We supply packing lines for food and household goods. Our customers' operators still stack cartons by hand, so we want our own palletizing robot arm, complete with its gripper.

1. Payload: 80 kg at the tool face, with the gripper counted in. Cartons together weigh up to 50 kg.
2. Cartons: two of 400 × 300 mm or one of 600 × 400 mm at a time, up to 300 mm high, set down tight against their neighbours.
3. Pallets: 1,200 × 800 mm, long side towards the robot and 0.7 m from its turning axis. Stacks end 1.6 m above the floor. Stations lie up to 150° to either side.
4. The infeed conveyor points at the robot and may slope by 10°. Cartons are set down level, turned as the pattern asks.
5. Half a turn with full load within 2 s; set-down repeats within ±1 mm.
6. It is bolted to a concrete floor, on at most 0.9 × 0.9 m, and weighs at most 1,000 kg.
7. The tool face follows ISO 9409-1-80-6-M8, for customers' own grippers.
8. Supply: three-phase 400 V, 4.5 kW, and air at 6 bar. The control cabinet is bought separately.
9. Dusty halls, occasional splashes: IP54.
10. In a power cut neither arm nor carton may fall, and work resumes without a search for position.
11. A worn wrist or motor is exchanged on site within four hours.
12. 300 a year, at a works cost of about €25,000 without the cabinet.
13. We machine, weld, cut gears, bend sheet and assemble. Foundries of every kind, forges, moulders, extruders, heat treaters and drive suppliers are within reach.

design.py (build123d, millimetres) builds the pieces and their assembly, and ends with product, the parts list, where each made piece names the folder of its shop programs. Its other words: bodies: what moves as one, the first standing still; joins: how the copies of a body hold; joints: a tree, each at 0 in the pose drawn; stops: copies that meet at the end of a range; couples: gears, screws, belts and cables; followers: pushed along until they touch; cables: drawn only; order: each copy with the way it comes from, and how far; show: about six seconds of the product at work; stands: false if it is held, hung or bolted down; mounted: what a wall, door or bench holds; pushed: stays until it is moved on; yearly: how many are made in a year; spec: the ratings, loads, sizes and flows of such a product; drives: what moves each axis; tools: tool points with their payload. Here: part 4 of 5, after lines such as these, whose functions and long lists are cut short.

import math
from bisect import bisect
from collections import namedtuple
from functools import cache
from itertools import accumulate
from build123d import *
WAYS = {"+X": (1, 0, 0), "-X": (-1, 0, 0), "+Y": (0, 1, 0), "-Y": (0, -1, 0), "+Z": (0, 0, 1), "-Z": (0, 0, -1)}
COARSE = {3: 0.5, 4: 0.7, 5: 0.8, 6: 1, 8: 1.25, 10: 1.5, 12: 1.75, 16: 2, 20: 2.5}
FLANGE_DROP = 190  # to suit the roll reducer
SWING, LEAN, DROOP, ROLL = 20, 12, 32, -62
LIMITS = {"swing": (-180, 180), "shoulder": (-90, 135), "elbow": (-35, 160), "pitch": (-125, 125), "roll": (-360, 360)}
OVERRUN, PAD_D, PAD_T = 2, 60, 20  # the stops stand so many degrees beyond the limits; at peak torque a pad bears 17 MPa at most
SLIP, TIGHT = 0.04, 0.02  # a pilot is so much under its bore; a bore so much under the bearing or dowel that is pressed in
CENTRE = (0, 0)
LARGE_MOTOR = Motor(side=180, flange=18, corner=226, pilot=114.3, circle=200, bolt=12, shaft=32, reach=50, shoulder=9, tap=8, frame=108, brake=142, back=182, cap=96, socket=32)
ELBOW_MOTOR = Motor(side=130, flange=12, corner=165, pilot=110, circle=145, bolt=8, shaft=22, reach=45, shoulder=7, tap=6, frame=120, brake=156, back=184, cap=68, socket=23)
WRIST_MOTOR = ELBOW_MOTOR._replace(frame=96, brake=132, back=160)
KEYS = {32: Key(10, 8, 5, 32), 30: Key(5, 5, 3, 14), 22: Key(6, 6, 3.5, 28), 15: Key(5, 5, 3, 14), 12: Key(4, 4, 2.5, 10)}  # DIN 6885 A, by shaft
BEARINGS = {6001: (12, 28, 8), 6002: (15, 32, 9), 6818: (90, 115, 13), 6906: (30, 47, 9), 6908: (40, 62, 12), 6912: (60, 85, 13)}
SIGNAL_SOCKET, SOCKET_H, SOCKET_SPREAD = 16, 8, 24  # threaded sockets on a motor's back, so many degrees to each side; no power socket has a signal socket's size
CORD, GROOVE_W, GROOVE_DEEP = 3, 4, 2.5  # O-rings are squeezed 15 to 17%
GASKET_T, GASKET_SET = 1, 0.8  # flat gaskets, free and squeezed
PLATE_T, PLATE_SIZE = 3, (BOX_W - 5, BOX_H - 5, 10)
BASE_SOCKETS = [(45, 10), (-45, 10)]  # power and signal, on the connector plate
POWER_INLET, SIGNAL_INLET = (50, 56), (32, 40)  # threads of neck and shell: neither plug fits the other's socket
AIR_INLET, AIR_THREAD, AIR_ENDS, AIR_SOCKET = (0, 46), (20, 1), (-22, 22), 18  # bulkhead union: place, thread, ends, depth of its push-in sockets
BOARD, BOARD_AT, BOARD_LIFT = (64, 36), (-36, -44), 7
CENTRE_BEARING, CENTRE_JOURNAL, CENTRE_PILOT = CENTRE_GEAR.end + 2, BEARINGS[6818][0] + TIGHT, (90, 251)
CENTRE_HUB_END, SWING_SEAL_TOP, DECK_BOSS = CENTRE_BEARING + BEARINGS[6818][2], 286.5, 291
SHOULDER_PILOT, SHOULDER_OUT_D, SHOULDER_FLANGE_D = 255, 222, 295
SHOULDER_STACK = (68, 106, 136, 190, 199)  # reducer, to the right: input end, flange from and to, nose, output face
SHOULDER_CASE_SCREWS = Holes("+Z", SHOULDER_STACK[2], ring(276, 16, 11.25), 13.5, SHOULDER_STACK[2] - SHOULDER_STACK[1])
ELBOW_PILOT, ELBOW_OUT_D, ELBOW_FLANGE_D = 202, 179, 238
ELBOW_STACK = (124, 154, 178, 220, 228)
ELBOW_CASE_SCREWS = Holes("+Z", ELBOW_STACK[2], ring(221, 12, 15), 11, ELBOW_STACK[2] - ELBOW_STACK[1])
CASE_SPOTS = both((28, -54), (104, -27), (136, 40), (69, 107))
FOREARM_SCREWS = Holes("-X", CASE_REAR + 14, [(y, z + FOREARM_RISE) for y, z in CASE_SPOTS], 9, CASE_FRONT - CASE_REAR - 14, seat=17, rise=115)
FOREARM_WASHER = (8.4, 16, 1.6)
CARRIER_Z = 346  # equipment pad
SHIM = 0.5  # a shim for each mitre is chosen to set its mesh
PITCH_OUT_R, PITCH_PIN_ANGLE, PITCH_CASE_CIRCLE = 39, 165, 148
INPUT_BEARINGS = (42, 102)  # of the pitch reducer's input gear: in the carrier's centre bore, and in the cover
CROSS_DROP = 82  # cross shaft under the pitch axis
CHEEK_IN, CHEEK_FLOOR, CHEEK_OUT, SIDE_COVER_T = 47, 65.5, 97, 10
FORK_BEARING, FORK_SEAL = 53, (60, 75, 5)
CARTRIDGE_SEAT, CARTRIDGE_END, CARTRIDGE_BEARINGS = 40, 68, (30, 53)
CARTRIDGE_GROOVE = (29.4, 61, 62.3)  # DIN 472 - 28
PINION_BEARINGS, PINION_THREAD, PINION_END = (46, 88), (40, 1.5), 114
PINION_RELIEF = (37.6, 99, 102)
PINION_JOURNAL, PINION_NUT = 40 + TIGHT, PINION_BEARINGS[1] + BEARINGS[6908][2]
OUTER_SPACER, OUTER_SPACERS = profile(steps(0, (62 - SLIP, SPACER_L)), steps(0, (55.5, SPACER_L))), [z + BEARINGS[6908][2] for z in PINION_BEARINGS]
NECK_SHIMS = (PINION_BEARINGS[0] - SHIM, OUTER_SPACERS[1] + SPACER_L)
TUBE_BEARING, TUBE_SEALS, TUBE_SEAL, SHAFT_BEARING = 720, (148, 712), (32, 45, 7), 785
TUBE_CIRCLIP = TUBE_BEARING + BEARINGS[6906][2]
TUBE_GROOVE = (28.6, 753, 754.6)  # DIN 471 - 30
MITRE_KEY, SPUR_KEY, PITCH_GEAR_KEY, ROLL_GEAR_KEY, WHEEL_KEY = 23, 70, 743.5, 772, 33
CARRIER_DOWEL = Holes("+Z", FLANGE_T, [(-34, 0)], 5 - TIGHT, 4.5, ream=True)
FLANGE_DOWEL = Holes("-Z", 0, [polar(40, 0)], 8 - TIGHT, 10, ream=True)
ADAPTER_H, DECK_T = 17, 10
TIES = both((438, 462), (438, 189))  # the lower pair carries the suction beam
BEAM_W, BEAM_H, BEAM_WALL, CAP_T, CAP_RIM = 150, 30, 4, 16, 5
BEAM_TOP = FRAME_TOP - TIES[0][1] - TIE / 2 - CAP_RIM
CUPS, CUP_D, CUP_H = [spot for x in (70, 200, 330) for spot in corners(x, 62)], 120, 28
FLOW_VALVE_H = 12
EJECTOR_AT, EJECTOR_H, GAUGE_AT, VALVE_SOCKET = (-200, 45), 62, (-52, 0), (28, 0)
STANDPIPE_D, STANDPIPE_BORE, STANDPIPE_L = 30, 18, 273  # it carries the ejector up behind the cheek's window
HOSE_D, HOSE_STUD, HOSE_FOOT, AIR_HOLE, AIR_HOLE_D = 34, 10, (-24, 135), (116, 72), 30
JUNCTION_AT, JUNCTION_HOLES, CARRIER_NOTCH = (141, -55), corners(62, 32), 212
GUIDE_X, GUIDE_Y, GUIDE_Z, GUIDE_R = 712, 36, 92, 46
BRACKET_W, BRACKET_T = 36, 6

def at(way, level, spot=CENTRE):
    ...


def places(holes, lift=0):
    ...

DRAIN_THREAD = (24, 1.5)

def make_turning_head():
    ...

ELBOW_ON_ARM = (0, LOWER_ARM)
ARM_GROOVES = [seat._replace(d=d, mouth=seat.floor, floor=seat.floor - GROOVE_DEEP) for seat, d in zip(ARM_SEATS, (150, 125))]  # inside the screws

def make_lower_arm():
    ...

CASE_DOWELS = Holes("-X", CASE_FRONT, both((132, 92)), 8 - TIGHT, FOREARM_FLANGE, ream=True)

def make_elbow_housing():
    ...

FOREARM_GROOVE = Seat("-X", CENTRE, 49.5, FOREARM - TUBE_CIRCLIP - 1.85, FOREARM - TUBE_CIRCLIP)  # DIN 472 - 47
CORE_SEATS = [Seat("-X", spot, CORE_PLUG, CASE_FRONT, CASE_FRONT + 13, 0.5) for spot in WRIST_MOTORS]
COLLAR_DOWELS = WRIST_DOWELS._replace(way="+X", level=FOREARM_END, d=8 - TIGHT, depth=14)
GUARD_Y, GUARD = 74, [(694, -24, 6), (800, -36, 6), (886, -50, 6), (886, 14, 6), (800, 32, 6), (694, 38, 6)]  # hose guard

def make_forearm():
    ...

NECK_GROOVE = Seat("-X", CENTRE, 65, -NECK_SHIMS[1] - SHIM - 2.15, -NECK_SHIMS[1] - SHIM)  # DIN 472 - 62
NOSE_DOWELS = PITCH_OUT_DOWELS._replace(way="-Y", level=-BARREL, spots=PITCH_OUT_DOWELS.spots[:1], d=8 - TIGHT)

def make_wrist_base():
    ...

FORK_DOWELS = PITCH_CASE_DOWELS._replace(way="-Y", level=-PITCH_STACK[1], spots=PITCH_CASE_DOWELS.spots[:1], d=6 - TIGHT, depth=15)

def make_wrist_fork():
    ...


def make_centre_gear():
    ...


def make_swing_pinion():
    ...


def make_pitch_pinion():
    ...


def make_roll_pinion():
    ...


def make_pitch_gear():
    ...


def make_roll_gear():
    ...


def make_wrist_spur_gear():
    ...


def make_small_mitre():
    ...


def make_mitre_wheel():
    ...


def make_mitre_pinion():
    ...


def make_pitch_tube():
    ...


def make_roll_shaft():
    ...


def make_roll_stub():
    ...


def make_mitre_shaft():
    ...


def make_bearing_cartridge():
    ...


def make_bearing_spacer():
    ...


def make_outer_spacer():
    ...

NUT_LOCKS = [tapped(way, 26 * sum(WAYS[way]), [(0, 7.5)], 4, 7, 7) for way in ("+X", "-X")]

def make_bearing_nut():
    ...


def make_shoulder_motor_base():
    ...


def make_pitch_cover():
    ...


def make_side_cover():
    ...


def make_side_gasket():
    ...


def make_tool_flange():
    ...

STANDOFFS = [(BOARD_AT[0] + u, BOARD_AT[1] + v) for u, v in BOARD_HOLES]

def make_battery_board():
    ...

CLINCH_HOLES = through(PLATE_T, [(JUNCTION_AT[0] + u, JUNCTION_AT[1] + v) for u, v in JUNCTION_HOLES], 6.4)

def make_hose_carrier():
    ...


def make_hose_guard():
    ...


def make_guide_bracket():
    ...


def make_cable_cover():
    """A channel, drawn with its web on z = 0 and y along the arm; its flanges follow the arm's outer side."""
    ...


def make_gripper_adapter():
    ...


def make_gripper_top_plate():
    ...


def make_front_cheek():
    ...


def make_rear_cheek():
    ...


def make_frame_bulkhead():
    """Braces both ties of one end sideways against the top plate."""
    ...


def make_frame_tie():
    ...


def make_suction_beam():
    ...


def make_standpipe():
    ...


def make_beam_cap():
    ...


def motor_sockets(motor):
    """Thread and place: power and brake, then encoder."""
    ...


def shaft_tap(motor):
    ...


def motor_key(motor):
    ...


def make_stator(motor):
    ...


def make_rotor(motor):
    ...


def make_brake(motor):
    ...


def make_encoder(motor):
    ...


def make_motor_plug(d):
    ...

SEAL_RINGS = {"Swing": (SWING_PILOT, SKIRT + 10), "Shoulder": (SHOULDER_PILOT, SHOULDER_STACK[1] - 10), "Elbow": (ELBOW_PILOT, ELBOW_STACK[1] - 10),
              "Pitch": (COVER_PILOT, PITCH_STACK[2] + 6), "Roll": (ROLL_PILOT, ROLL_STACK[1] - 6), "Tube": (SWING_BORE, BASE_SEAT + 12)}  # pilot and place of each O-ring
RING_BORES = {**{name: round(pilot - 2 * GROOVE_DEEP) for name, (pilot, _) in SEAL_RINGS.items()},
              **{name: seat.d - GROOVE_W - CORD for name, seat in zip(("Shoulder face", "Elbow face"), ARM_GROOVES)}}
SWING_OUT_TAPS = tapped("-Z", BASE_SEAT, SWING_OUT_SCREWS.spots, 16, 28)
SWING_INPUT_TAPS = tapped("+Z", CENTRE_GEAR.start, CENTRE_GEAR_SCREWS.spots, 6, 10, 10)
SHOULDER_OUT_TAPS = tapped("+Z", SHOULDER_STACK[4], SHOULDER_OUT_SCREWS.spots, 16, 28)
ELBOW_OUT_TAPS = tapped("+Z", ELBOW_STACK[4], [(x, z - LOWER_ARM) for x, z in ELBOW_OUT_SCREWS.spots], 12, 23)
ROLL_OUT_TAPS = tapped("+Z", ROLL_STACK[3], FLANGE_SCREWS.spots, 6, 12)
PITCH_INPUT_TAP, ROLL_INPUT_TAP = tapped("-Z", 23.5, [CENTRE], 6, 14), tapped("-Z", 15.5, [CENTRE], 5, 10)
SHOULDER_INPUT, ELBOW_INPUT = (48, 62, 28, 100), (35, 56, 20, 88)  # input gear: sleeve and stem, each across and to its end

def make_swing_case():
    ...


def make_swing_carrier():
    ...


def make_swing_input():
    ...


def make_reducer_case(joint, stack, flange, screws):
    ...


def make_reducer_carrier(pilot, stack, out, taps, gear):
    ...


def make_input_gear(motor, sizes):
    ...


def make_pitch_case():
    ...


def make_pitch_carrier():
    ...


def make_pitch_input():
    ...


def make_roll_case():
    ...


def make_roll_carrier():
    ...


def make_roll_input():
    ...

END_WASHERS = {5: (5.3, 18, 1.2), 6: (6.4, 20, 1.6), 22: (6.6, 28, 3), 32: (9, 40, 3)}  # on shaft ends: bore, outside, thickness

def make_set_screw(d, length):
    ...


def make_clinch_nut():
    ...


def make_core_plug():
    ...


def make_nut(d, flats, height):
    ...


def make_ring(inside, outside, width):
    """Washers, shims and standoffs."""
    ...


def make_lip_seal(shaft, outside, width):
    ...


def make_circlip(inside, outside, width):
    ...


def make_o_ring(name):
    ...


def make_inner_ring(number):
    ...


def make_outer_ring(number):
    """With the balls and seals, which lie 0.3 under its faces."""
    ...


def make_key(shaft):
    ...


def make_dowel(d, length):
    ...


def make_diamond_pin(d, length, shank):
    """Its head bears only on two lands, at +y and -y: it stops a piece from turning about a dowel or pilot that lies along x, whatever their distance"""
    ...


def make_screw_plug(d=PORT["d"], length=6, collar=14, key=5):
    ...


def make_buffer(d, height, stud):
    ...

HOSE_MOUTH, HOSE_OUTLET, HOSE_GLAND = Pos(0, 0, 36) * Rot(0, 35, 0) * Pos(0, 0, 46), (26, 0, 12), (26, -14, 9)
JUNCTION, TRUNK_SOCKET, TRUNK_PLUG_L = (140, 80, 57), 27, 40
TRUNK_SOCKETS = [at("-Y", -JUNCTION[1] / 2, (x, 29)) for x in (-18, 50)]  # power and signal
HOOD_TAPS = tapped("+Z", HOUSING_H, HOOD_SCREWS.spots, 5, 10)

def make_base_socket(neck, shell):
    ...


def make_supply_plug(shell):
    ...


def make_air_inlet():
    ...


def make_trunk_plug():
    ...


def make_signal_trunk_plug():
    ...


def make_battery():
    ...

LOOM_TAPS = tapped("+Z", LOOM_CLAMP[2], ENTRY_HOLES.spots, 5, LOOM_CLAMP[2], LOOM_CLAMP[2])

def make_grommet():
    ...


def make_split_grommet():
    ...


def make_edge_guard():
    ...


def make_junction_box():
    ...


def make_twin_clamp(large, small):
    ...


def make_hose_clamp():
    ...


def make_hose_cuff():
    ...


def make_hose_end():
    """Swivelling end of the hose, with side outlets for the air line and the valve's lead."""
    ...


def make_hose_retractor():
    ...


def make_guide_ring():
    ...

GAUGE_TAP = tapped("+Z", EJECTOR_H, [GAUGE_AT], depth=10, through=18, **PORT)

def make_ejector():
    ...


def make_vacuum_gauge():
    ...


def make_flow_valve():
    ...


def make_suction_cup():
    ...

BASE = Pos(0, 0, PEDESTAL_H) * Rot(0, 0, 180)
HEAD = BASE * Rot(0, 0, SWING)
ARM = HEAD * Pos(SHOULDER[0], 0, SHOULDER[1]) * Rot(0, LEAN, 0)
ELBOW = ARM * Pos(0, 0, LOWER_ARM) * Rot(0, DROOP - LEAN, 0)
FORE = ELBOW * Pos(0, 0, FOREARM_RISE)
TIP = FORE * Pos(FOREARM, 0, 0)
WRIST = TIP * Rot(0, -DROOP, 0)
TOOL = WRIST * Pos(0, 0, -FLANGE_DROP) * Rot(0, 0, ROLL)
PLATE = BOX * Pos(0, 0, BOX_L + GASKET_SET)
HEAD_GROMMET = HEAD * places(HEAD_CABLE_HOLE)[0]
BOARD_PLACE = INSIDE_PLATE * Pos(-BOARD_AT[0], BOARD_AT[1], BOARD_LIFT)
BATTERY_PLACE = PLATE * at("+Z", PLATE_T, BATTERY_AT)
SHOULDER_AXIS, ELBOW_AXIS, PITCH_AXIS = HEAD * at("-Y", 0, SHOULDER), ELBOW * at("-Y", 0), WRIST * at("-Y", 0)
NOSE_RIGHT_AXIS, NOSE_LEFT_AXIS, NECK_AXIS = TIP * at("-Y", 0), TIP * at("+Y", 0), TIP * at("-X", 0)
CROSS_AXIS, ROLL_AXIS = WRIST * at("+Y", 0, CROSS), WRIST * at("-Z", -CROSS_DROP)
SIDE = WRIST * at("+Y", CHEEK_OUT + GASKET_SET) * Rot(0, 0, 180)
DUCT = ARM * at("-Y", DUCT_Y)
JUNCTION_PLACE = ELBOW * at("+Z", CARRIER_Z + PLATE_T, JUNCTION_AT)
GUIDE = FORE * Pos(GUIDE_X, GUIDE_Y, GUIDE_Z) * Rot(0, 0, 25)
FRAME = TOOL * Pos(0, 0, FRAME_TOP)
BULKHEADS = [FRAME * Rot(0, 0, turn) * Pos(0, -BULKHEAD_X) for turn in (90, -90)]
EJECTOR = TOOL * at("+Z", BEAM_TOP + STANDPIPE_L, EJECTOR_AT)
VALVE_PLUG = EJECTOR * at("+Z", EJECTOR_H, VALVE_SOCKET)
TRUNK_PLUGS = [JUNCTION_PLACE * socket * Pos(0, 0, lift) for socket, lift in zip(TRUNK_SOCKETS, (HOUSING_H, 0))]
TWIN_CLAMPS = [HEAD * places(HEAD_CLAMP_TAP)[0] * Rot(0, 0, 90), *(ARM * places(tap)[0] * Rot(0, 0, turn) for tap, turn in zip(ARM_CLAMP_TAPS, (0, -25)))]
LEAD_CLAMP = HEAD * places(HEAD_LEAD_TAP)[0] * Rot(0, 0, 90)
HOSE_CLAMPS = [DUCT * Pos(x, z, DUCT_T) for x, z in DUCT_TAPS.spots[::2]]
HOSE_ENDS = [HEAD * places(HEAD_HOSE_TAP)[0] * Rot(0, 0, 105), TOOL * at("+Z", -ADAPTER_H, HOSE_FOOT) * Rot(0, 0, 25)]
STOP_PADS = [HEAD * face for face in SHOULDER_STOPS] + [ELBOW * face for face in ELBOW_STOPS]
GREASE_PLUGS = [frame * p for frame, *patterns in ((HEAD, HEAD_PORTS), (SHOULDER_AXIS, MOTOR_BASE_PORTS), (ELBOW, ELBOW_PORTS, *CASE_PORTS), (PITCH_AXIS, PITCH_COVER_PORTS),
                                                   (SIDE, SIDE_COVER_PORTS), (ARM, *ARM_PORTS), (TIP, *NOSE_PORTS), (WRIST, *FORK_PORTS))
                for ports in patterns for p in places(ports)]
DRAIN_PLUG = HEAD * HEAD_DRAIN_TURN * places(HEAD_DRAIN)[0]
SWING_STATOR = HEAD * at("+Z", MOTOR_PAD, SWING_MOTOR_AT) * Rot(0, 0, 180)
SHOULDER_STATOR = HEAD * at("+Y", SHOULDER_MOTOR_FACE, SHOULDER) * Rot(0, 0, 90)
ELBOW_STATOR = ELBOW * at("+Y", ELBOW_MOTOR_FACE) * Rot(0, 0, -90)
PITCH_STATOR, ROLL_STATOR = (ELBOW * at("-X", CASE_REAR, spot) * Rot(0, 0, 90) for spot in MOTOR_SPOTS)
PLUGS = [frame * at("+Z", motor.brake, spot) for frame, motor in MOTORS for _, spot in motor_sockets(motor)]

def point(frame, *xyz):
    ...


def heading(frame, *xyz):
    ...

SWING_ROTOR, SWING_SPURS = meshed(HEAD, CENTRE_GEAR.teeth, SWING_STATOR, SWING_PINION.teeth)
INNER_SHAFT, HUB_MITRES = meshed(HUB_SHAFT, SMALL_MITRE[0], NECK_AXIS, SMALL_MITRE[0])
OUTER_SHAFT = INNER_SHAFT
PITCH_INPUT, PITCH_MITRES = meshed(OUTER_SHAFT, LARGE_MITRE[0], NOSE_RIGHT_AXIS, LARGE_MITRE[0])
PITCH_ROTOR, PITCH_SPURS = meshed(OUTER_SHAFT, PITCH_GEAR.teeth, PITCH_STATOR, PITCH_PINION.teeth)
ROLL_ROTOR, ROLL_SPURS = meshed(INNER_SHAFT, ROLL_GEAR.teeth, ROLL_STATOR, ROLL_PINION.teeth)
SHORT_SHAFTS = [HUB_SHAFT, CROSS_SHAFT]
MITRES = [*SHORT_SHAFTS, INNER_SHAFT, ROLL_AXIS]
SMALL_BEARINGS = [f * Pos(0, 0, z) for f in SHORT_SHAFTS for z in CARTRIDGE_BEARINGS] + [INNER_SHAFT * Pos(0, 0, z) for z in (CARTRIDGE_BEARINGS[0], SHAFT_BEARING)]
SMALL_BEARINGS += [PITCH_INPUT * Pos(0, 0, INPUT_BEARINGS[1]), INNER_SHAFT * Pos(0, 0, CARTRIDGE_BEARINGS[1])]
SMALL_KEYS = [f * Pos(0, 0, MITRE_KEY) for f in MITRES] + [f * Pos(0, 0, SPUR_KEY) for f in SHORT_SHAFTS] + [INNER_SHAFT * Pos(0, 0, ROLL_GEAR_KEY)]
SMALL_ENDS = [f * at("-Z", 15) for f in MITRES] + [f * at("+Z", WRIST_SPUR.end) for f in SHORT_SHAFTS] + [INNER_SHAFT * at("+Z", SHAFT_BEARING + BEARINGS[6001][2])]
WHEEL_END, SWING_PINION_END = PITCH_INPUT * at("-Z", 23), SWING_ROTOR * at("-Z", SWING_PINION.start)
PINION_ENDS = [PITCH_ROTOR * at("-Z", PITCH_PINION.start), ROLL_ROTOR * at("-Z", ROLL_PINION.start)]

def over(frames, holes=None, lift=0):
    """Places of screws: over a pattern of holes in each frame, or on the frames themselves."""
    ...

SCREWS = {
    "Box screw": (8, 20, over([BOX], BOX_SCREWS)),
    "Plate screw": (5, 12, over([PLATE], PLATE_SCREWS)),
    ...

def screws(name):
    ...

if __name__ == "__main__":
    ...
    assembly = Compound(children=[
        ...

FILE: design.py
        PLATE * Pos(BASE_SOCKETS[1]) * make_base_socket(*SIGNAL_INLET),  # Signal socket-1
        PLATE * at("-Z", 0, BASE_SOCKETS[1]) * make_nut(SIGNAL_INLET[0], 36, 5),  # Signal socket nut-1
        PLATE * at("+Z", PLATE_T + 4, BASE_SOCKETS[1]) * make_supply_plug(SIGNAL_INLET[1]),  # Signal plug-1
        PLATE * Pos(AIR_INLET) * make_air_inlet(),  # Air inlet-1
        PLATE * at("-Z", 0, AIR_INLET) * make_nut(AIR_THREAD[0], 24, 5),  # Air inlet nut-1
        *[PLATE * at("-Z", PLATE_T, spot) * make_ring(3, 4.2, PLATE_T + BOARD_LIFT) for spot in STANDOFFS],  # Standoff
        BOARD_PLACE * make_battery_board(),  # Battery board-1
        BATTERY_PLACE * make_battery(),  # Battery-1
        HEAD * make_swing_case(),  # Swing reducer case-1
        BASE * make_swing_carrier(),  # Swing reducer carrier-1
        HEAD * make_swing_input(),  # Swing reducer input-1
        HEAD * Pos(0, 0, SEAL_RINGS["Swing"][1]) * make_o_ring("Swing"),  # Swing O-ring-1
        HEAD * make_centre_gear(),  # Centre gear-1
        HEAD * Pos(0, 0, CENTRE_BEARING) * make_inner_ring(6818),  # Centre bearing inner-1
        HEAD * Pos(0, 0, CENTRE_BEARING) * make_outer_ring(6818),  # Centre bearing outer-1
        SWING_ROTOR * make_swing_pinion(),  # Swing pinion-1
        SWING_PINION_END * make_ring(*END_WASHERS[32]),  # Swing pinion washer-1
        HEAD * make_turning_head(),  # Turning head-1
        HEAD * at("-Z", SWING_SEAL_TOP) * make_lip_seal(70, 85, 8),  # Swing lip seal-1
        HEAD_GROMMET * make_split_grommet(),  # Split grommet-1
        *[p * make_stator(LARGE_MOTOR) for p in (SWING_STATOR, SHOULDER_STATOR)],  # Large motor stator
        *[p * make_rotor(LARGE_MOTOR) for p in (SWING_ROTOR, SHOULDER_STATOR)],  # Large motor rotor
        *[p * make_brake(LARGE_MOTOR) for p in (SWING_STATOR, SHOULDER_STATOR)],  # Large motor brake
        *[p * make_encoder(LARGE_MOTOR) for p in (SWING_STATOR, SHOULDER_STATOR)],  # Large motor encoder
        *[p * Pos(0, 0, motor_key(LARGE_MOTOR)) * make_key(32) for p in (SWING_ROTOR, SHOULDER_STATOR)],  # Large motor key
        SHOULDER_AXIS * make_shoulder_motor_base(),  # Shoulder motor base-1
        SHOULDER_AXIS * Pos(0, 0, 57) * make_lip_seal(48, 65, 9),  # Shoulder lip seal-1
        SHOULDER_AXIS * make_reducer_case("Shoulder", SHOULDER_STACK, SHOULDER_FLANGE_D, SHOULDER_CASE_SCREWS),  # Shoulder reducer case-1
        ARM * at("-Y", 0) * make_reducer_carrier(SHOULDER_PILOT, SHOULDER_STACK, SHOULDER_OUT_D, SHOULDER_OUT_TAPS, SHOULDER_INPUT),  # Shoulder reducer carrier-1
        SHOULDER_STATOR * make_input_gear(LARGE_MOTOR, SHOULDER_INPUT),  # Shoulder reducer input-1
        SHOULDER_AXIS * Pos(0, 0, SEAL_RINGS["Shoulder"][1]) * make_o_ring("Shoulder"),  # Shoulder O-ring-1
        ARM * make_lower_arm(),  # Lower arm-1
        ARM * at("+Y", ARM_GROOVES[0].floor + CORD / 2) * make_o_ring("Shoulder face"),  # Shoulder face O-ring-1
        ARM * at("+Y", ARM_GROOVES[1].floor + CORD / 2, ELBOW_ON_ARM) * make_o_ring("Elbow face"),  # Elbow face O-ring-1
        DUCT * make_cable_cover(),  # Cable cover-1
        DUCT * make_edge_guard(),  # Edge grommet-1
        ELBOW_AXIS * make_reducer_case("Elbow", ELBOW_STACK, ELBOW_FLANGE_D, ELBOW_CASE_SCREWS),  # Elbow reducer case-1
        ARM * at("-Y", 0, ELBOW_ON_ARM) * make_reducer_carrier(ELBOW_PILOT, ELBOW_STACK, ELBOW_OUT_D, ELBOW_OUT_TAPS, ELBOW_INPUT),  # Elbow reducer carrier-1
        ELBOW_STATOR * make_input_gear(ELBOW_MOTOR, ELBOW_INPUT),  # Elbow reducer input-1
        ELBOW_AXIS * Pos(0, 0, SEAL_RINGS["Elbow"][1]) * make_o_ring("Elbow"),  # Elbow O-ring-1
        ELBOW_AXIS * Pos(0, 0, 115) * make_lip_seal(35, 50, 7),  # Elbow lip seal-1
        ELBOW * make_elbow_housing(),  # Elbow housing-1
        ELBOW_STATOR * make_stator(ELBOW_MOTOR),  # Elbow motor stator-1
        ELBOW_STATOR * make_rotor(ELBOW_MOTOR),  # Elbow motor rotor-1
        ELBOW_STATOR * make_brake(ELBOW_MOTOR),  # Elbow motor brake-1
        ELBOW_STATOR * make_encoder(ELBOW_MOTOR),  # Elbow motor encoder-1
        *[p * make_stator(WRIST_MOTOR) for p in (PITCH_STATOR, ROLL_STATOR)],  # Wrist motor stator
        *[p * make_rotor(WRIST_MOTOR) for p in (PITCH_ROTOR, ROLL_ROTOR)],  # Wrist motor rotor
        *[p * make_brake(WRIST_MOTOR) for p in (PITCH_STATOR, ROLL_STATOR)],  # Wrist motor brake
        *[p * make_encoder(WRIST_MOTOR) for p in (PITCH_STATOR, ROLL_STATOR)],  # Wrist motor encoder
        *[p * Pos(0, 0, motor_key(WRIST_MOTOR)) * make_key(22) for p in (ELBOW_STATOR, PITCH_ROTOR, ROLL_ROTOR)],  # Small motor key
        *[p * make_motor_plug(LARGE_MOTOR.socket) for p in PLUGS[:4:2]],  # Large power plug
        *[p * make_motor_plug(WRIST_MOTOR.socket) for p in PLUGS[4::2]],  # Power plug
        *[p * make_motor_plug(SIGNAL_SOCKET) for p in PLUGS[1::2]],  # Encoder plug
        PITCH_ROTOR * make_pitch_pinion(),  # Pitch pinion-1
        ROLL_ROTOR * make_roll_pinion(),  # Roll pinion-1
        *[p * make_ring(*END_WASHERS[22]) for p in PINION_ENDS],  # Pinion washer
        FORE * make_forearm(),  # Forearm-1
        *[p * make_ring(*FOREARM_WASHER) for p in over([ELBOW], FOREARM_SCREWS)],  # Forearm washer
        *[FORE * at(seat.way, seat.floor, seat.centre) * make_core_plug() for seat in CORE_SEATS],  # Core plug

        *[FORE * places(holes, -12)[0] * make_dowel(8, 24) for holes in (CASE_DOWELS, COLLAR_DOWELS)],  # Forearm dowel
        *[FORE * places(holes, -12)[1] * Rot(0, 0, turn) * make_diamond_pin(8, 24, 12) for holes, turn in ((CASE_DOWELS, 0), (COLLAR_DOWELS, 90))],  # Forearm diamond pin
        *[NECK_AXIS * at(way, z) * make_lip_seal(*TUBE_SEAL) for way, z in zip(("-Z", "+Z"), TUBE_SEALS)],  # Forearm lip seal
        OUTER_SHAFT * make_pitch_tube(),  # Pitch tube-1
        OUTER_SHAFT * make_pitch_gear(),  # Pitch gear-1
        OUTER_SHAFT * Pos(0, 0, PITCH_GEAR_KEY) * make_key(30),  # Pitch gear key-1
        OUTER_SHAFT * Pos(0, 0, TUBE_GROOVE[1]) * make_circlip(TUBE_GROOVE[0], 35, 1.5),  # Pitch gear circlip-1
        OUTER_SHAFT * Pos(0, 0, TUBE_BEARING) * make_inner_ring(6906),  # Tube bearing inner-1
        OUTER_SHAFT * Pos(0, 0, TUBE_BEARING) * make_outer_ring(6906),  # Tube bearing outer-1
        NECK_AXIS * Pos(0, 0, TUBE_CIRCLIP) * make_circlip(41, FOREARM_GROOVE.d, 1.75),  # Tube circlip-1
        OUTER_SHAFT * make_mitre_pinion(),  # Mitre pinion-1
        *[NECK_AXIS * Pos(0, 0, z) * make_ring(55, 61.9, SHIM) for z in NECK_SHIMS],  # Pinion shim
        *[NECK_AXIS * Pos(0, 0, z) * make_inner_ring(6908) for z in PINION_BEARINGS],  # Neck bearing inner
        *[NECK_AXIS * Pos(0, 0, z) * make_outer_ring(6908) for z in PINION_BEARINGS],  # Neck bearing outer
        NECK_AXIS * Pos(0, 0, PINION_BEARINGS[0] + BEARINGS[6908][2]) * make_bearing_spacer(),  # Bearing spacer-1
        NECK_AXIS * Pos(0, 0, PINION_NUT) * make_bearing_nut(),  # Bearing nut-1
        *[NECK_AXIS * Pos(0, 0, PINION_NUT) * places(lock)[0] * make_set_screw(4, 6) for lock in NUT_LOCKS],  # Nut set screw
        *[NECK_AXIS * Pos(0, 0, z) * make_outer_spacer() for z in OUTER_SPACERS],  # Outer spacer
        NECK_AXIS * Pos(0, 0, -NECK_GROOVE.floor) * make_circlip(54, NECK_GROOVE.d, 2),  # Neck circlip-1
        INNER_SHAFT * make_roll_stub(),  # Roll stub-1
        INNER_SHAFT * make_roll_shaft(),  # Roll shaft-1
        INNER_SHAFT * make_roll_gear(),  # Roll gear-1
        TIP * make_wrist_base(),  # Wrist base-1
        WRIST * make_wrist_fork(),  # Wrist fork-1
        PITCH_AXIS * make_pitch_case(),  # Pitch reducer case-1
        NOSE_RIGHT_AXIS * make_pitch_carrier(),  # Pitch reducer carrier-1
        PITCH_INPUT * make_pitch_input(),  # Pitch reducer input-1
        TIP * places(NOSE_DOWELS, -8)[0] * Rot(0, 0, PITCH_PIN_ANGLE) * make_diamond_pin(8, 16, 8),  # Pitch carrier dowel-1
        WRIST * places(FORK_DOWELS, -14)[0] * make_diamond_pin(6, 24, 14),  # Pitch case dowel-1
        PITCH_AXIS * Pos(0, 0, SEAL_RINGS["Pitch"][1]) * make_o_ring("Pitch"),  # Pitch O-ring-1
        PITCH_INPUT * Pos(0, 0, INPUT_BEARINGS[0]) * make_inner_ring(6002),  # Input bearing inner-1
        PITCH_INPUT * Pos(0, 0, INPUT_BEARINGS[0]) * make_outer_ring(6002),  # Input bearing outer-1
        PITCH_INPUT * Pos(0, 0, INPUT_BEARINGS[0] - SHIM) * make_ring(15.1, 21, SHIM),  # Wheel shim-1
        PITCH_INPUT * make_mitre_wheel(),  # Mitre wheel-1
        PITCH_INPUT * Pos(0, 0, WHEEL_KEY) * make_key(15),  # Mitre wheel key-1
        WHEEL_END * make_ring(*END_WASHERS[6]),  # Mitre wheel washer-1
        PITCH_AXIS * make_pitch_cover(),  # Pitch cover-1
        NOSE_LEFT_AXIS * Pos(0, 0, CHEEK_IN) * make_lip_seal(*FORK_SEAL),  # Fork lip seal-1
        NOSE_LEFT_AXIS * Pos(0, 0, FORK_BEARING) * make_inner_ring(6912),  # Fork bearing inner-1
        NOSE_LEFT_AXIS * Pos(0, 0, FORK_BEARING) * make_outer_ring(6912),  # Fork bearing outer-1
        *[p * make_bearing_cartridge() for p in (NOSE_LEFT_AXIS, CROSS_AXIS)],  # Bearing cartridge
        *[p * Pos(0, 0, CARTRIDGE_GROOVE[1]) * make_circlip(23.5, CARTRIDGE_GROOVE[0], 1.2) for p in (*SHORT_SHAFTS, OUTER_SHAFT)],  # Cartridge circlip
        *[p * make_mitre_shaft() for p in SHORT_SHAFTS],  # Mitre shaft
        *[p * make_wrist_spur_gear() for p in SHORT_SHAFTS],  # Wrist spur gear
        *[p * make_small_mitre() for p in MITRES],  # Small mitre
        *[p * make_ring(12.1, 18, SHIM) for p in over(MITRES, lift=CARTRIDGE_BEARINGS[0] - SHIM)],  # Mitre shim
        *[p * make_inner_ring(6001) for p in SMALL_BEARINGS],  # Shaft bearing inner
        *[p * make_outer_ring(6001) for p in SMALL_BEARINGS],  # Shaft bearing outer
        *[p * make_key(12) for p in SMALL_KEYS],  # Shaft key
        *[p * make_ring(*END_WASHERS[5]) for p in SMALL_ENDS],  # Shaft end washer
        SIDE * Pos(0, 0, -GASKET_SET) * make_side_gasket(),  # Side gasket-1
        SIDE * make_side_cover(),  # Side cover-1
        ROLL_AXIS * make_roll_case(),  # Roll reducer case-1
        TOOL * at("-Z", FLANGE_DROP - CROSS_DROP) * make_roll_carrier(),  # Roll reducer carrier-1
        ROLL_AXIS * make_roll_input(),  # Roll reducer input-1
        ROLL_AXIS * Pos(0, 0, SEAL_RINGS["Roll"][1]) * make_o_ring("Roll"),  # Roll O-ring-1
        TOOL * make_tool_flange(),  # Tool flange-1
        TOOL * places(CARRIER_DOWEL, -CARRIER_DOWEL.depth)[0] * make_diamond_pin(5, 10, CARRIER_DOWEL.depth),  # Carrier dowel-1
        *[p * make_screw_plug() for p in GREASE_PLUGS],  # Grease plug
        DRAIN_PLUG * make_screw_plug(DRAIN_THREAD[0], 14, 29, 12),  # Drain plug-1
        *[p * make_buffer(PAD_D, PAD_T, 8) for p in STOP_PADS],  # Stop pad
        *[p * make_twin_clamp("trunk", "signal trunk") for p in TWIN_CLAMPS],  # Twin clamp
        LEAD_CLAMP * make_twin_clamp("swing", "swing encoder"),  # Lead clamp-1
        *[p * make_hose_clamp() for p in HOSE_CLAMPS],  # Hose clamp
        *[p * make_hose_end() for p in HOSE_ENDS],  # Hose end
        HOSE_ENDS[1] * HOSE_MOUTH * make_hose_cuff(),  # Hose cuff-1
        ELBOW * Pos(0, 0, CARRIER_Z) * make_hose_carrier(),  # Hose carrier-1
        *[ELBOW * at("-Z", CARRIER_Z, spot) * make_clinch_nut() for spot in CLINCH_HOLES.spots],  # Clinch nut
        ELBOW * make_hose_retractor(),  # Hose retractor-1
        JUNCTION_PLACE * make_junction_box(),  # Junction box-1
        TRUNK_PLUGS[0] * make_trunk_plug(),  # Trunk plug-1
        TRUNK_PLUGS[1] * make_signal_trunk_plug(),  # Signal trunk plug-1
        FORE * at("-Y", GUARD_Y + PLATE_T) * make_hose_guard(),  # Hose guard-1
        FORE * Pos(GUIDE_X, 0, 0) * make_guide_bracket(),  # Guide bracket-1
        GUIDE * make_guide_ring(),  # Guide ring-1
        GUIDE * at("-Z", -BRACKET_T) * make_nut(8, 13, 6.8),  # Guide nut-1
        TOOL * places(FLANGE_DOWEL, -8)[0] * make_diamond_pin(8, 16, 8),  # Flange dowel-1
        TOOL * make_gripper_adapter(),  # Gripper adapter-1
        FRAME * make_gripper_top_plate(),  # Gripper top plate-1
        FRAME * make_front_cheek(),  # Front cheek-1
        FRAME * make_rear_cheek(),  # Rear cheek-1
        *[p * make_frame_bulkhead() for p in BULKHEADS],  # Frame bulkhead
        TOOL * at("+Z", -ADAPTER_H, AIR_HOLE) * make_grommet(),  # Grommet-1
        *[FRAME * Pos(x, 0, -z) * make_frame_tie() for x, z in TIES],  # Frame tie
        TOOL * Pos(0, 0, BEAM_TOP) * make_suction_beam(),  # Suction beam-1
        *[TOOL * Pos(x, 0, BEAM_TOP - BEAM_H / 2) * make_beam_cap() for x, _ in TIES[:2]],  # Beam cap
        EJECTOR * Pos(0, 0, -STANDPIPE_L) * make_standpipe(),  # Standpipe-1
        EJECTOR * make_ejector(),  # Ejector-1
        EJECTOR * places(GAUGE_TAP)[0] * make_vacuum_gauge(),  # Vacuum gauge-1
        VALVE_PLUG * make_motor_plug(12),  # Valve plug-1
        *[TOOL * at("+Z", BEAM_TOP - BEAM_H, spot) * make_flow_valve() for spot in CUPS],  # Flow valve
        *[TOOL * at("+Z", BEAM_TOP - BEAM_H - FLOW_VALVE_H, spot) * make_suction_cup() for spot in CUPS],  # Suction cup
        *screws("Box screw"),  # Box screw
        *screws("Plate screw"),  # Plate screw
        *screws("Board screw"),  # Board screw
        *screws("Holder screw"),  # Holder screw
        *screws("Entry screw"),  # Entry screw
        *screws("Twist clamp screw"),  # Twist clamp screw
        *screws("Earth screw"),  # Earth screw
        *screws("Swing carrier screw"),  # Swing carrier screw
        *screws("Swing case screw"),  # Swing case screw
        *screws("Centre gear screw"),  # Centre gear screw
        *screws("Swing pinion screw"),  # Swing pinion screw
        *screws("Large motor screw"),  # Large motor screw
        *screws("Shoulder case screw"),  # Shoulder case screw
        *screws("Shoulder input screw"),  # Shoulder input screw
        *screws("Shoulder carrier screw"),  # Shoulder carrier screw
        *screws("Elbow carrier screw"),  # Elbow carrier screw
        *screws("Elbow case screw"),  # Elbow case screw
        *screws("Elbow input screw"),  # Elbow input screw
        *screws("Small motor screw"),  # Small motor screw
        *screws("Pitch pinion screw"),  # Pitch pinion screw
        *screws("Roll pinion screw"),  # Roll pinion screw
        *screws("Forearm screw"),  # Forearm screw
        *screws("Wrist screw"),  # Wrist screw
        *screws("Pitch carrier screw"),  # Pitch carrier screw
        *screws("Pitch case screw"),  # Pitch case screw
        *screws("Mitre wheel screw"),  # Mitre wheel screw
        *screws("Shaft end screw"),  # Shaft end screw
        *screws("Cartridge screw"),  # Cartridge screw
        *screws("Side cover screw"),  # Side cover screw
        *screws("Roll case screw"),  # Roll case screw
        *screws("Flange screw"),  # Flange screw
        *screws("Twin clamp screw"),  # Twin clamp screw
        *screws("Blanking screw"),  # Blanking screw
        *screws("Cover screw"),  # Cover screw
        *screws("Hose clamp screw"),  # Hose clamp screw
        *screws("Retractor screw"),  # Retractor screw
        *screws("Junction screw"),  # Junction screw
        *screws("Hood screw"),  # Hood screw
        *screws("Bracket screw"),  # Bracket screw
        *screws("Guard screw"),  # Guard screw
        *screws("Adapter screw"),  # Adapter screw
        *screws("Top plate screw"),  # Top plate screw
        *screws("Cheek screw"),  # Cheek screw
        *screws("Tie screw"),  # Tie screw
        *screws("Beam screw"),  # Beam screw
    ])

# ---------------------------------------------------------------- pieces

BLUE, BLACK, GREY, STEEL = "#2450a0 paint", "black paint", "#aaa7a0 paint", "steel"
S235, S355, GEAR_STEEL, SHAFT_STEEL, C45 = "mild steel S235", "structural steel S355", "case-hardening steel 16MnCr5", "alloy steel 42CrMo4", "steel C45"
A356, AL_BAR, AL_SHEET = "aluminium A356", "aluminium 6061-T6", "aluminium 5052-H32"
MADE = [
    (S235, BLUE, "Pedestal foot", "Pedestal wall", "Pedestal top", "Connector plate", "Cable cover"),
    (S355, BLUE, "Swing dog"),
    (S235, "#6e6e70 paint", "Hose carrier", "Guide bracket"),
    (S235, "#26282c paint", "Hose guard"),
    ("cast iron", BLUE, "Shoulder motor base"),
    ("ductile iron", BLUE, "Base", "Turning head", "Lower arm", "Wrist base"),
    (A356, BLUE, "Connector box", "Elbow housing", "Forearm", "Wrist fork"),  # the foundry solution-treats the three links and ages them to T6
    (AL_BAR, BLUE, "Pitch cover", "Side cover"),
    (AL_BAR, "#232a48 paint", "Gripper adapter"),
    (AL_BAR, "aluminium", "Frame tie", "Suction beam", "Beam cap", "Standpipe"),
    (AL_SHEET, GREY, "Gripper top plate", "Front cheek", "Rear cheek"),
    (AL_SHEET, "#5c5a56 paint", "Frame bulkhead"),
    (GEAR_STEEL, STEEL, "Centre gear", "Swing pinion", "Pitch pinion", "Roll pinion", "Pitch gear", "Roll gear", "Wrist spur gear", "Small mitre", "Mitre wheel", "Mitre pinion"),
    (SHAFT_STEEL, STEEL, "Pitch tube", "Roll shaft", "Roll stub", "Mitre shaft"),
    (C45, STEEL, "Cable tube", "Bearing cartridge", "Bearing spacer", "Outer spacer", "Bearing nut"),
    (C45, "blackened steel", "Tool flange"),
    ("rubber NBR", "black rubber", "Side gasket", "Plate gasket"),
    ("FR4", "green plastic", "Battery board"),
    (S235, BLUE, "Access wall", "Clamp bar"),
]
REDUCTION = {"swing": 34, "shoulder": 162, "elbow": 156, "pitch": 80, "roll": 41}


def thread(male, d, pitch, start, end, spot=CENTRE):
    return {"male": male, "d": d, "pitch": pitch, "from": [*spot, start], "to": [*spot, end]}


def threads_of(holes, frame=Location()):
    d, pitch, depth = holes.tap
    return [{"male": False, "d": d, "pitch": pitch, "from": p.position, "to": point(p, 0, 0, -depth)} for p in over([frame], holes)]


def bought(name, grams, finish=STEEL, material="steel", threads=(), **more):
    return {"bought": name, "grams": grams, "finish": finish, "material": material, **({"threads": list(threads)} if threads else {}), **more}


def motor_pieces(piece, name, motor, grams, encoder="absolute encoder"):
    name = f"AC servo motor 400 V {name}, 5000 rpm at most, with shaft seal, 24 V brake and {encoder}"
    sockets = [thread(True, d, 1, motor.brake, motor.brake + SOCKET_H, spot) for d, spot in motor_sockets(motor)]
    return {f"{piece} stator": bought(name, grams[0], BLACK), f"{piece} rotor": bought(name, grams[1], threads=threads_of(shaft_tap(motor))),
            f"{piece} brake": bought(name, grams[2], BLACK, threads=sockets), f"{piece} encoder": bought(name, grams[3], BLACK, "aluminium")}


def reducer_pieces(joint, size, grams, carrier_taps=None, input_taps=None):
    name = f"cycloidal reducer {size}, {REDUCTION[joint.lower()]}:1, with main bearings and output seal"
    return {f"{joint} reducer case": bought(name, grams[0], BLUE),
            f"{joint} reducer carrier": bought(name, grams[1], threads=threads_of(carrier_taps) if carrier_taps else ()),
            f"{joint} reducer input": bought(name, grams[2], threads=threads_of(input_taps) if input_taps else ())}


def bearing_pieces(piece, number, grams):
    name = "deep-groove ball bearing {}-2RS, {} x {} x {}".format(number, *BEARINGS[number])
    return {f"{piece} bearing inner": bought(name, grams[0]), f"{piece} bearing outer": bought(name, grams[1])}


def key_piece(shaft, grams):
    key = KEYS[shaft]
    return bought(f"parallel key DIN 6885 A {key.width} x {key.height} x {key.length}", grams)


def seal_piece(size, grams):
    return bought(f"rotary shaft lip seal {size} NBR", grams, "black rubber", "rubber NBR")


def inlet_pieces(socket, nut, plug, neck, shell, rating, grams):
    return {socket: bought(f"keyed bulkhead socket M{shell}, {rating}, IP65", grams[0], "zinc steel", "zinc", [thread(True, neck, 1.5, PLATE_T, -18), thread(True, shell, 1.5, PLATE_T + 4, PLATE_T + 18)]),
            nut: bought(f"lock nut M{neck}x1.5", grams[1], "zinc steel", threads=[thread(False, neck, 1.5, 0, 5)]),
            plug: bought(f"keyed cable plug M{shell} with cord grip, {rating}", grams[2], BLACK, "zinc", [thread(False, shell, 1.5, 0, 15)])}


def plug_thread(d):
    return [thread(False, d, 1, 0, SOCKET_H + 1)]


pieces = {
    **{name: {"folder": name.lower().replace(" ", "_"), "material": material, "finish": finish} for material, finish, *names in MADE for name in names},
    **{name: {"bought": f"ISO4762 M{d}x{length}"} for name, (d, length, _) in SCREWS.items()},
    **motor_pieces("Large motor", "5 kW 32 N m, 70 N m peak, 1.3 N m/A", LARGE_MOTOR, (14500, 6000, 4000, 500), "safety-rated absolute encoder"),
    **motor_pieces("Elbow motor", "2.4 kW 15 N m, 32 N m peak, 1.3 N m/A", ELBOW_MOTOR, (7500, 3500, 2200, 300), "safety-rated absolute encoder"),
    **motor_pieces("Wrist motor", "0.85 kW 5.4 N m, 14 N m peak, 1.3 N m/A", WRIST_MOTOR, (4200, 2000, 1600, 300)),
    **reducer_pieces("Swing", "RV-260C hollow", (24000, 29000, 1500), SWING_OUT_TAPS, SWING_INPUT_TAPS),
    **reducer_pieces("Shoulder", "RV-380N", (17000, 27000, 600), SHOULDER_OUT_TAPS),
    **reducer_pieces("Elbow", "RV-160N", (10000, 12000, 300), ELBOW_OUT_TAPS),
    **reducer_pieces("Pitch", "RV-42N", (3100, 3200, 240), input_taps=PITCH_INPUT_TAP),
    **reducer_pieces("Roll", "RV-42N with input shaft", (3100, 3200, 140), ROLL_OUT_TAPS, ROLL_INPUT_TAP),
    **{f"{name} O-ring": {"bought": f"ORING {inside}x{CORD}"} for name, inside in RING_BORES.items()},
    **bearing_pieces("Shaft", 6001, (6, 16)), **bearing_pieces("Input", 6002, (9, 21)), **bearing_pieces("Tube", 6906, (17, 33)), **bearing_pieces("Neck", 6908, (38, 74)), **bearing_pieces("Fork", 6912, (70, 122)),
    **bearing_pieces("Centre", 6818, (105, 175)),
    "Large motor key": key_piece(32, 19), "Small motor key": key_piece(22, 8), "Pitch gear key": key_piece(30, 2.5), "Mitre wheel key": key_piece(15, 2.5), "Shaft key": key_piece(12, 1.2),
    "Swing lip seal": seal_piece("70 x 85 x 8", 25), "Shoulder lip seal": seal_piece("48 x 65 x 9", 20),
    "Elbow lip seal": seal_piece("35 x 50 x 7", 12), "Forearm lip seal": seal_piece("32 x 45 x 7", 10), "Fork lip seal": seal_piece("60 x 75 x 5", 14),
    "Pitch gear circlip": bought("circlip DIN 471 30 x 1.5", 3.3, "blackened steel", "spring steel", flexible=True),
    "Cartridge circlip": bought("circlip DIN 472 28 x 1.2", 1.8, "blackened steel", "spring steel", flexible=True),
    "Tube circlip": bought("circlip DIN 472 47 x 1.75", 6, "blackened steel", "spring steel", flexible=True),
    "Neck circlip": bought("circlip DIN 472 62 x 2", 11, "blackened steel", "spring steel", flexible=True),
    "Pinion shim": bought("bearing shim ring 55 x 62 x 0.5", 2.5), "Wheel shim": bought("shim ring DIN 988 15 x 21 x 0.5", 0.7), "Mitre shim": bought("shim ring DIN 988 12 x 18 x 0.5", 0.5),
    **{name: bought("shaft end washer {} x {} x {}".format(*END_WASHERS[size]), grams)
       for name, size, grams in (("Swing pinion washer", 32, 28), ("Pinion washer", 22, 14), ("Mitre wheel washer", 6, 3.5), ("Shaft end washer", 5, 2.2))},
    "Washer": {"bought": "ISO7089 M20", "finish": "blackened steel"}, "Base bolt": {"bought": "ISO4017 M20x60", "finish": "blackened steel"},
    "Base dowel": {"bought": "ISO2338 12x32"}, "Forearm dowel": {"bought": "ISO2338 8x24"},
    **{name: bought(f"diamond dowel pin, hardened and ground, {d} m6 x {length}, head {d - SLIP}", grams)
       for name, d, length, grams in (("Base diamond pin", 12, 32, 22), ("Forearm diamond pin", 8, 24, 7.3), ("Pitch carrier dowel", 8, 16, 4.8), ("Pitch case dowel", 6, 24, 4.3),
                                      ("Carrier dowel", 5, 10, 1.2), ("Flange dowel", 8, 16, 4.8))},
    "Dog pin": bought("hardened pull dowel ISO 8735 20 x 60", 135), "Forearm washer": {"bought": "ISO7089 M8"},
    "Standoff": {"bought": "STANDOFF M3x10"}, "Guide nut": {"bought": "ISO4032 M8"}, "Clinch nut": {"bought": "CLINCH M5"}, "Nut set screw": {"bought": "ISO4026 M4x6"},
    "Core plug": bought("core plug DIN 443 55", 42, "zinc steel"),
    "Grease plug": bought("screw plug DIN 908 M10x1 with seal", 7, "zinc steel", threads=[thread(True, 10, 1, 0, -6)]),
    "Drain plug": bought("screw plug DIN 908 M24x1.5 with seal", 55, "blackened steel", threads=[thread(True, *DRAIN_THREAD, 0, -14)]),
    "Dog buffer": bought("polyurethane buffer 25 x 30, 95 Shore A, with M6 stud", 24, "black rubber", "TPU", [thread(True, 6, 1, 0, -10)]),
    "Stop pad": bought("polyurethane buffer 60 x 20, 95 Shore A, with M8 stud", 110, "black rubber", "TPU", [thread(True, 8, 1.25, 0, -10)]),
    "Grommet": bought("rubber grommet for a 30 hole", 6, "black rubber", "rubber NBR"),
    "Split grommet": bought("split rubber grommet for a 56 hole and two cables", 55, "black rubber", "rubber NBR"),
    "Tube bush": bought("slit cable protection bush for a 62 bore", 18, "black plastic", "PA6"),
    "Edge grommet": bought("rubber edge grommet strip for 2 mm sheet", 12, "black rubber", "rubber NBR"),
    "Gland plate": bought("split cable gland plate IP65 with gasket and eight rubber grommets", 85, "black plastic", "PA6"),
    "Loom clamp": bought("split strain relief frame with eight rubber inserts", 210, "aluminium", "aluminium", threads_of(LOOM_TAPS)),
    "Twist clamp": bought("split cable clamp block with locating peg and eight rubber inserts", 170, "black plastic", "PA6"),
    "Hand hole plug": bought("rubber blanking plug for a 200 hole", 210, "black rubber", "rubber NBR"),
    "Earth lug": bought("angled, serrated ring terminal M6 for 6 mm2 protective earth", 5, "zinc steel", "copper"),
    **inlet_pieces("Base socket", "Socket nut", "Supply plug", *POWER_INLET, "26 poles, 630 V, power contacts 63 A", (320, 36, 330)),
    **inlet_pieces("Signal socket", "Signal socket nut", "Signal plug", *SIGNAL_INLET, "24 poles, shielded, 60 V 5 A", (160, 14, 170)),
    "Large power plug": bought("keyed angle plug with cord grip, M32, 6 poles, 630 V 63 A", 170, BLACK, "zinc", plug_thread(LARGE_MOTOR.socket)),
    "Power plug": bought("keyed angle plug with cord grip, M23, 6 poles, 630 V 30 A", 110, BLACK, "zinc", plug_thread(ELBOW_MOTOR.socket)),
    "Trunk plug": bought("keyed rectangular modular plug size 10 B with cord grip and screw locking: 3 poles 690 V 40 A, two modules of 6 poles 500 V 16 A, and earth", 320, "aluminium", "aluminium"),
    "Signal trunk plug": bought("keyed cable plug M27 with cord grip, 21 poles, shielded, 60 V 5 A", 110, "zinc steel", "zinc", plug_thread(TRUNK_SOCKET)),
    "Valve plug": bought("keyed angle plug M12 with cord grip, 5 poles, 60 V 4 A", 16, "black plastic", "PA6", plug_thread(12)),
    "Encoder plug": bought("keyed angle plug with cord grip, M16, 6 poles, shielded", 50, "zinc steel", "zinc", plug_thread(SIGNAL_SOCKET)),
    "Air inlet": bought("push-in bulkhead union M20x1 for 10 mm air tube at both ends, 10 bar", 80, "brass", "brass", [thread(True, *AIR_THREAD, PLATE_T, AIR_ENDS[0])]),
    "Air inlet nut": bought("lock nut M20x1", 8, "brass", "brass", [thread(False, *AIR_THREAD, 0, 5)]),
    "Battery": bought("primary lithium battery pack 3.6 V 2 Ah with fuse, in a closed panel holder with gasket", 28, "black plastic", "ABS"),
    "Junction box": bought("harness junction box IP65, 500 V 40 A, with a size 10 B power socket, an M27 signal socket, six glands and an earth stud", 900, BLACK, "aluminium",
                           [{"male": True, "d": TRUNK_SOCKET, "pitch": 1, "from": TRUNK_SOCKETS[1].position, "to": point(TRUNK_SOCKETS[1], 0, 0, SOCKET_H)}, *threads_of(HOOD_TAPS, TRUNK_SOCKETS[0])]),
    "Lead clamp": bought("twin cable clamp 15 and 7", 17, "black plastic", "PA6"),
    "Twin clamp": bought("twin cable clamp 16 and 10", 16, "black plastic", "PA6"),  # two ribbed halves, drawn as one
    "Hose clamp": bought("conduit holder 34", 80, BLACK, "aluminium"),
    "Hose cuff": bought("conduit bend guard 34", 110, "black rubber", "rubber NBR"),
    "Hose end": bought("swivel conduit end 34 with M10 stud, air outlet and cable gland", 330, "aluminium", "aluminium", [thread(True, HOSE_STUD, COARSE[HOSE_STUD], 0, -HOSE_STUD)]),
    "Hose retractor": bought("conduit retractor 34", 1100, BLACK, "aluminium"),  # its sprung slider is not drawn
    "Guide ring": bought("conduit guide ring 85 with M8 stud", 90, BLACK, "aluminium", [thread(True, 8, 1.25, 0, -15)]),
    "Ejector": bought("multi-stage vacuum ejector 6 bar with normally open 24 V 2 W valve, blow-off, check valve, vacuum switch, push-in inlet and silencer", 800, BLACK, "aluminium",
                      [thread(True, 20, 1.5, 0, -8), thread(True, 12, 1, EJECTOR_H, EJECTOR_H + SOCKET_H, VALVE_SOCKET), *threads_of(GAUGE_TAP)]),
    "Vacuum gauge": bought("vacuum gauge 63, M10x1", 110, "stainless steel", "stainless steel 304", [thread(True, 10, 1, 0, -8)]),
    "Flow valve": bought("self-closing vacuum flow valve M16x1.5, 7 l/min leak when shut", 12, "aluminium", "aluminium", [thread(True, 16, 1.5, 0, 7), thread(False, 16, 1.5, -FLOW_VALVE_H, -2)]),
    "Suction cup": bought("flat ribbed suction cup 120 NBR with M16x1.5 nipple", 120, "black rubber", "rubber NBR", [thread(True, 16, 1.5, 0, 7)]),
}
pieces["Mitre pinion"]["threads"] = [thread(True, *PINION_THREAD, PINION_RELIEF[2], PINION_END)]
pieces["Bearing nut"]["threads"] = [thread(False, *PINION_THREAD, 0, 12)]

# ---------------------------------------------------------------- what moves as one


def some(piece, *numbers):
    return [f"{piece}-{k}" for k in numbers]


def one(*names):
    return [f"{name}-1" for name in names]


def every(*names):
    return [f"{name}-{k + 1}" for name in names for k in range(len(SCREWS[name][2]))]


def stator(motor, k):
    return [f"{motor} motor {part}-{k}" for part in ("stator", "brake", "encoder")]


def shaft_ends(*numbers):
    return [copy for piece in ("Shaft key", "Shaft end washer", "Shaft end screw") for copy in some(piece, *numbers)]


ALL_CUPS, ALL_VALVES = (some(piece, *range(1, len(CUPS) + 1)) for piece in ("Suction cup", "Flow valve"))
ALL_WALLS = some("Pedestal wall", 1, 2, 3) + one("Access wall")
ALL_CLINCH_NUTS = some("Clinch nut", *range(1, len(JUNCTION_HOLES) + 1))
ALL_FOREARM_PINS = [f"{piece}-{k}" for k in (1, 2) for piece in ("Forearm dowel", "Forearm diamond pin")]
ALL_WASHERS = some("Forearm washer", *range(1, len(CASE_SPOTS) + 1))
bodies = {
    "base": one("Pedestal foot", "Base", "Swing reducer carrier"),
    "head": one("Turning head", "Swing reducer case", "Swing O-ring", "Swing lip seal", "Split grommet", "Shoulder motor base", "Shoulder lip seal", "Shoulder reducer case", "Shoulder O-ring",
                "Centre bearing outer", "Twin clamp", "Lead clamp", "Hose end", "Drain plug") + some("Twin clamp screw", 1, 4)
    + stator("Large", 1) + stator("Large", 2) + some("Large power plug", 1, 2) + some("Encoder plug", 1, 2) + some("Grease plug", 1, 2, 3, 4) + some("Stop pad", 1, 2)
    + every("Swing case screw", "Large motor screw", "Shoulder case screw"),

    "arm": one("Lower arm", "Shoulder reducer carrier", "Elbow reducer carrier", "Shoulder face O-ring", "Elbow face O-ring", "Cable cover", "Edge grommet")
    + some("Twin clamp", 2, 3) + some("Twin clamp screw", 2, 3) + some("Hose clamp", 1, 2) + some("Grease plug", 13, 14, 15, 16)
    + every("Shoulder carrier screw", "Elbow carrier screw", "Cover screw", "Hose clamp screw", "Blanking screw"),
    "forearm": one("Elbow housing", "Elbow reducer case", "Elbow O-ring", "Elbow lip seal", "Forearm", "Tube bearing outer", "Tube circlip", "Neck circlip", "Wrist base",
                   "Pitch reducer carrier", "Input bearing outer", "Trunk plug", "Signal trunk plug",
                   "Fork bearing inner", "Bearing cartridge", "Cartridge circlip", "Hose carrier", "Hose retractor", "Junction box", "Hose guard", "Guide bracket", "Guide ring", "Guide nut")
    + stator("Elbow", 1) + stator("Wrist", 1) + stator("Wrist", 2) + some("Power plug", 1, 2, 3) + some("Encoder plug", 3, 4, 5)
    + some("Outer spacer", 1, 2) + some("Pinion shim", 1, 2) + one("Pitch carrier dowel")
    + some("Grease plug", 5, 6, 7, 8, 17, 18) + some("Stop pad", 3, 4) + ALL_WASHERS
    + some("Core plug", 1, 2) + some("Forearm lip seal", 1, 2) + ALL_CLINCH_NUTS + ALL_FOREARM_PINS + some("Neck bearing outer", 1, 2) + some("Shaft bearing outer", 1, 2, 6) + some("Cartridge screw", 1, 2, 3, 4)
    + every("Elbow case screw", "Small motor screw", "Forearm screw", "Wrist screw", "Pitch carrier screw", "Retractor screw", "Junction screw", "Hood screw", "Bracket screw", "Guard screw"),
    "wrist": one("Wrist fork", "Pitch reducer case", "Pitch O-ring", "Pitch cover", "Fork bearing outer", "Fork lip seal", "Side gasket", "Side cover", "Roll reducer case", "Roll O-ring")
    + ["Bearing cartridge-2", "Cartridge circlip-2"] + some("Shaft bearing outer", 3, 4, 7) + some("Cartridge screw", 5, 6, 7, 8) + some("Grease plug", 9, 10, 11, 12, 19, 20)
    + one("Pitch case dowel") + every("Pitch case screw", "Side cover screw", "Roll case screw"),
    "tool": one("Tool flange", "Roll reducer carrier", "Carrier dowel", "Flange dowel", "Gripper adapter", "Gripper top plate", "Front cheek", "Rear cheek", "Suction beam", "Ejector")
    + one("Standpipe", "Grommet", "Vacuum gauge", "Valve plug", "Hose cuff") + ["Hose end-2"] + some("Frame tie", 1, 2, 3, 4) + some("Frame bulkhead", 1, 2) + some("Beam cap", 1, 2) + ALL_VALVES + ALL_CUPS
    + every("Flange screw", "Adapter screw", "Top plate screw", "Cheek screw", "Tie screw", "Beam screw"),
    "swing dog": one("Swing dog"),
    "swing input": one("Swing reducer input", "Centre gear", "Centre bearing inner") + every("Centre gear screw"),
    "swing rotor": one("Large motor rotor", "Large motor key", "Swing pinion", "Swing pinion washer", "Swing pinion screw"),
    "shoulder rotor": ["Large motor rotor-2", "Large motor key-2"] + one("Shoulder reducer input", "Shoulder input screw"),
    "elbow rotor": one("Elbow motor rotor", "Small motor key", "Elbow reducer input", "Elbow input screw"),
    "pitch rotor": one("Wrist motor rotor", "Pitch pinion", "Pinion washer", "Pitch pinion screw") + ["Small motor key-2"],
    "pitch tube": one("Pitch tube", "Pitch gear", "Pitch gear key", "Pitch gear circlip", "Tube bearing inner", "Mitre pinion", "Bearing spacer", "Bearing nut")
    + some("Nut set screw", 1, 2) + some("Neck bearing inner", 1, 2) + some("Shaft bearing outer", 5, 8) + ["Cartridge circlip-3"],
    "pitch input": one("Pitch reducer input", "Mitre wheel", "Mitre wheel key", "Mitre wheel washer", "Mitre wheel screw", "Wheel shim", "Input bearing inner") + ["Shaft bearing inner-7"],
    "roll rotor": ["Wrist motor rotor-2", "Small motor key-3", "Pinion washer-2"] + one("Roll pinion", "Roll pinion screw"),
    "roll shaft": one("Roll shaft", "Roll stub", "Roll gear") + ["Small mitre-3", "Mitre shim-3"] + some("Shaft bearing inner", 5, 6, 8) + shaft_ends(3, 7),
    "hub shaft": one("Mitre shaft", "Small mitre", "Mitre shim", "Wrist spur gear") + some("Shaft bearing inner", 1, 2) + shaft_ends(1, 5),
    "cross shaft": ["Mitre shaft-2", "Small mitre-2", "Mitre shim-2", "Wrist spur gear-2"] + some("Shaft bearing inner", 3, 4) + shaft_ends(2, 6),
    "roll input": ["Roll reducer input-1", "Small mitre-4", "Mitre shim-4"] + shaft_ends(4),
}
POSE = {"swing": SWING, "shoulder": LEAN, "elbow": 90 + DROOP - LEAN, "pitch": 90 - DROOP, "roll": ROLL}


def hinge(name, on_body, frame, moves=None, axis=(0, 0, 1)):
    limits = {"range": [limit - POSE[name] for limit in LIMITS[name]]} if name in LIMITS else {}
    return {"name": name, "type": "hinge", "on": on_body, "moves": moves or name, "at": frame.position, "axis": heading(frame, *axis), **limits}


def couple(follows, drive, ratio, *between, **more):
    return {"follows": follows, "drive": drive, "ratio": ratio, "between": list(between), **more}


# ---------------------------------------------------------------- order of assembly


def put(copies, frame=Location(), way="+Z", travel=60):
    return {"put": [copies] if isinstance(copies, str) else copies, "from": heading(frame, *WAYS[way]), "travel": travel}


def screw_in(name, *numbers, travel=0):
    _, length, spots = SCREWS[name]
    return put(some(name, *numbers) or every(name), spots[numbers[0] - 1 if numbers else 0], travel=travel or length + 2)


def group(name, first, *rest):
    return {"group": name, "steps": [{"put": [first] if isinstance(first, str) else first}, *rest]}


def motor(size, k):
    return stator(size, k) + [f"{size} motor rotor-{k}"]


def reducer(joint):
    return [f"{joint} reducer {part}-1" for part in ("case", "carrier", "input")]


def bearing(piece, k):
    return [f"{piece} bearing inner-{k}", f"{piece} bearing outer-{k}"]


def shaft_key(k):
    return put(f"Shaft key-{k}", SMALL_KEYS[k - 1], "+X", 20)


def shaft_end(k):
    return [put(f"Shaft end washer-{k}", SMALL_ENDS[k - 1], travel=20), screw_in("Shaft end screw", k)]
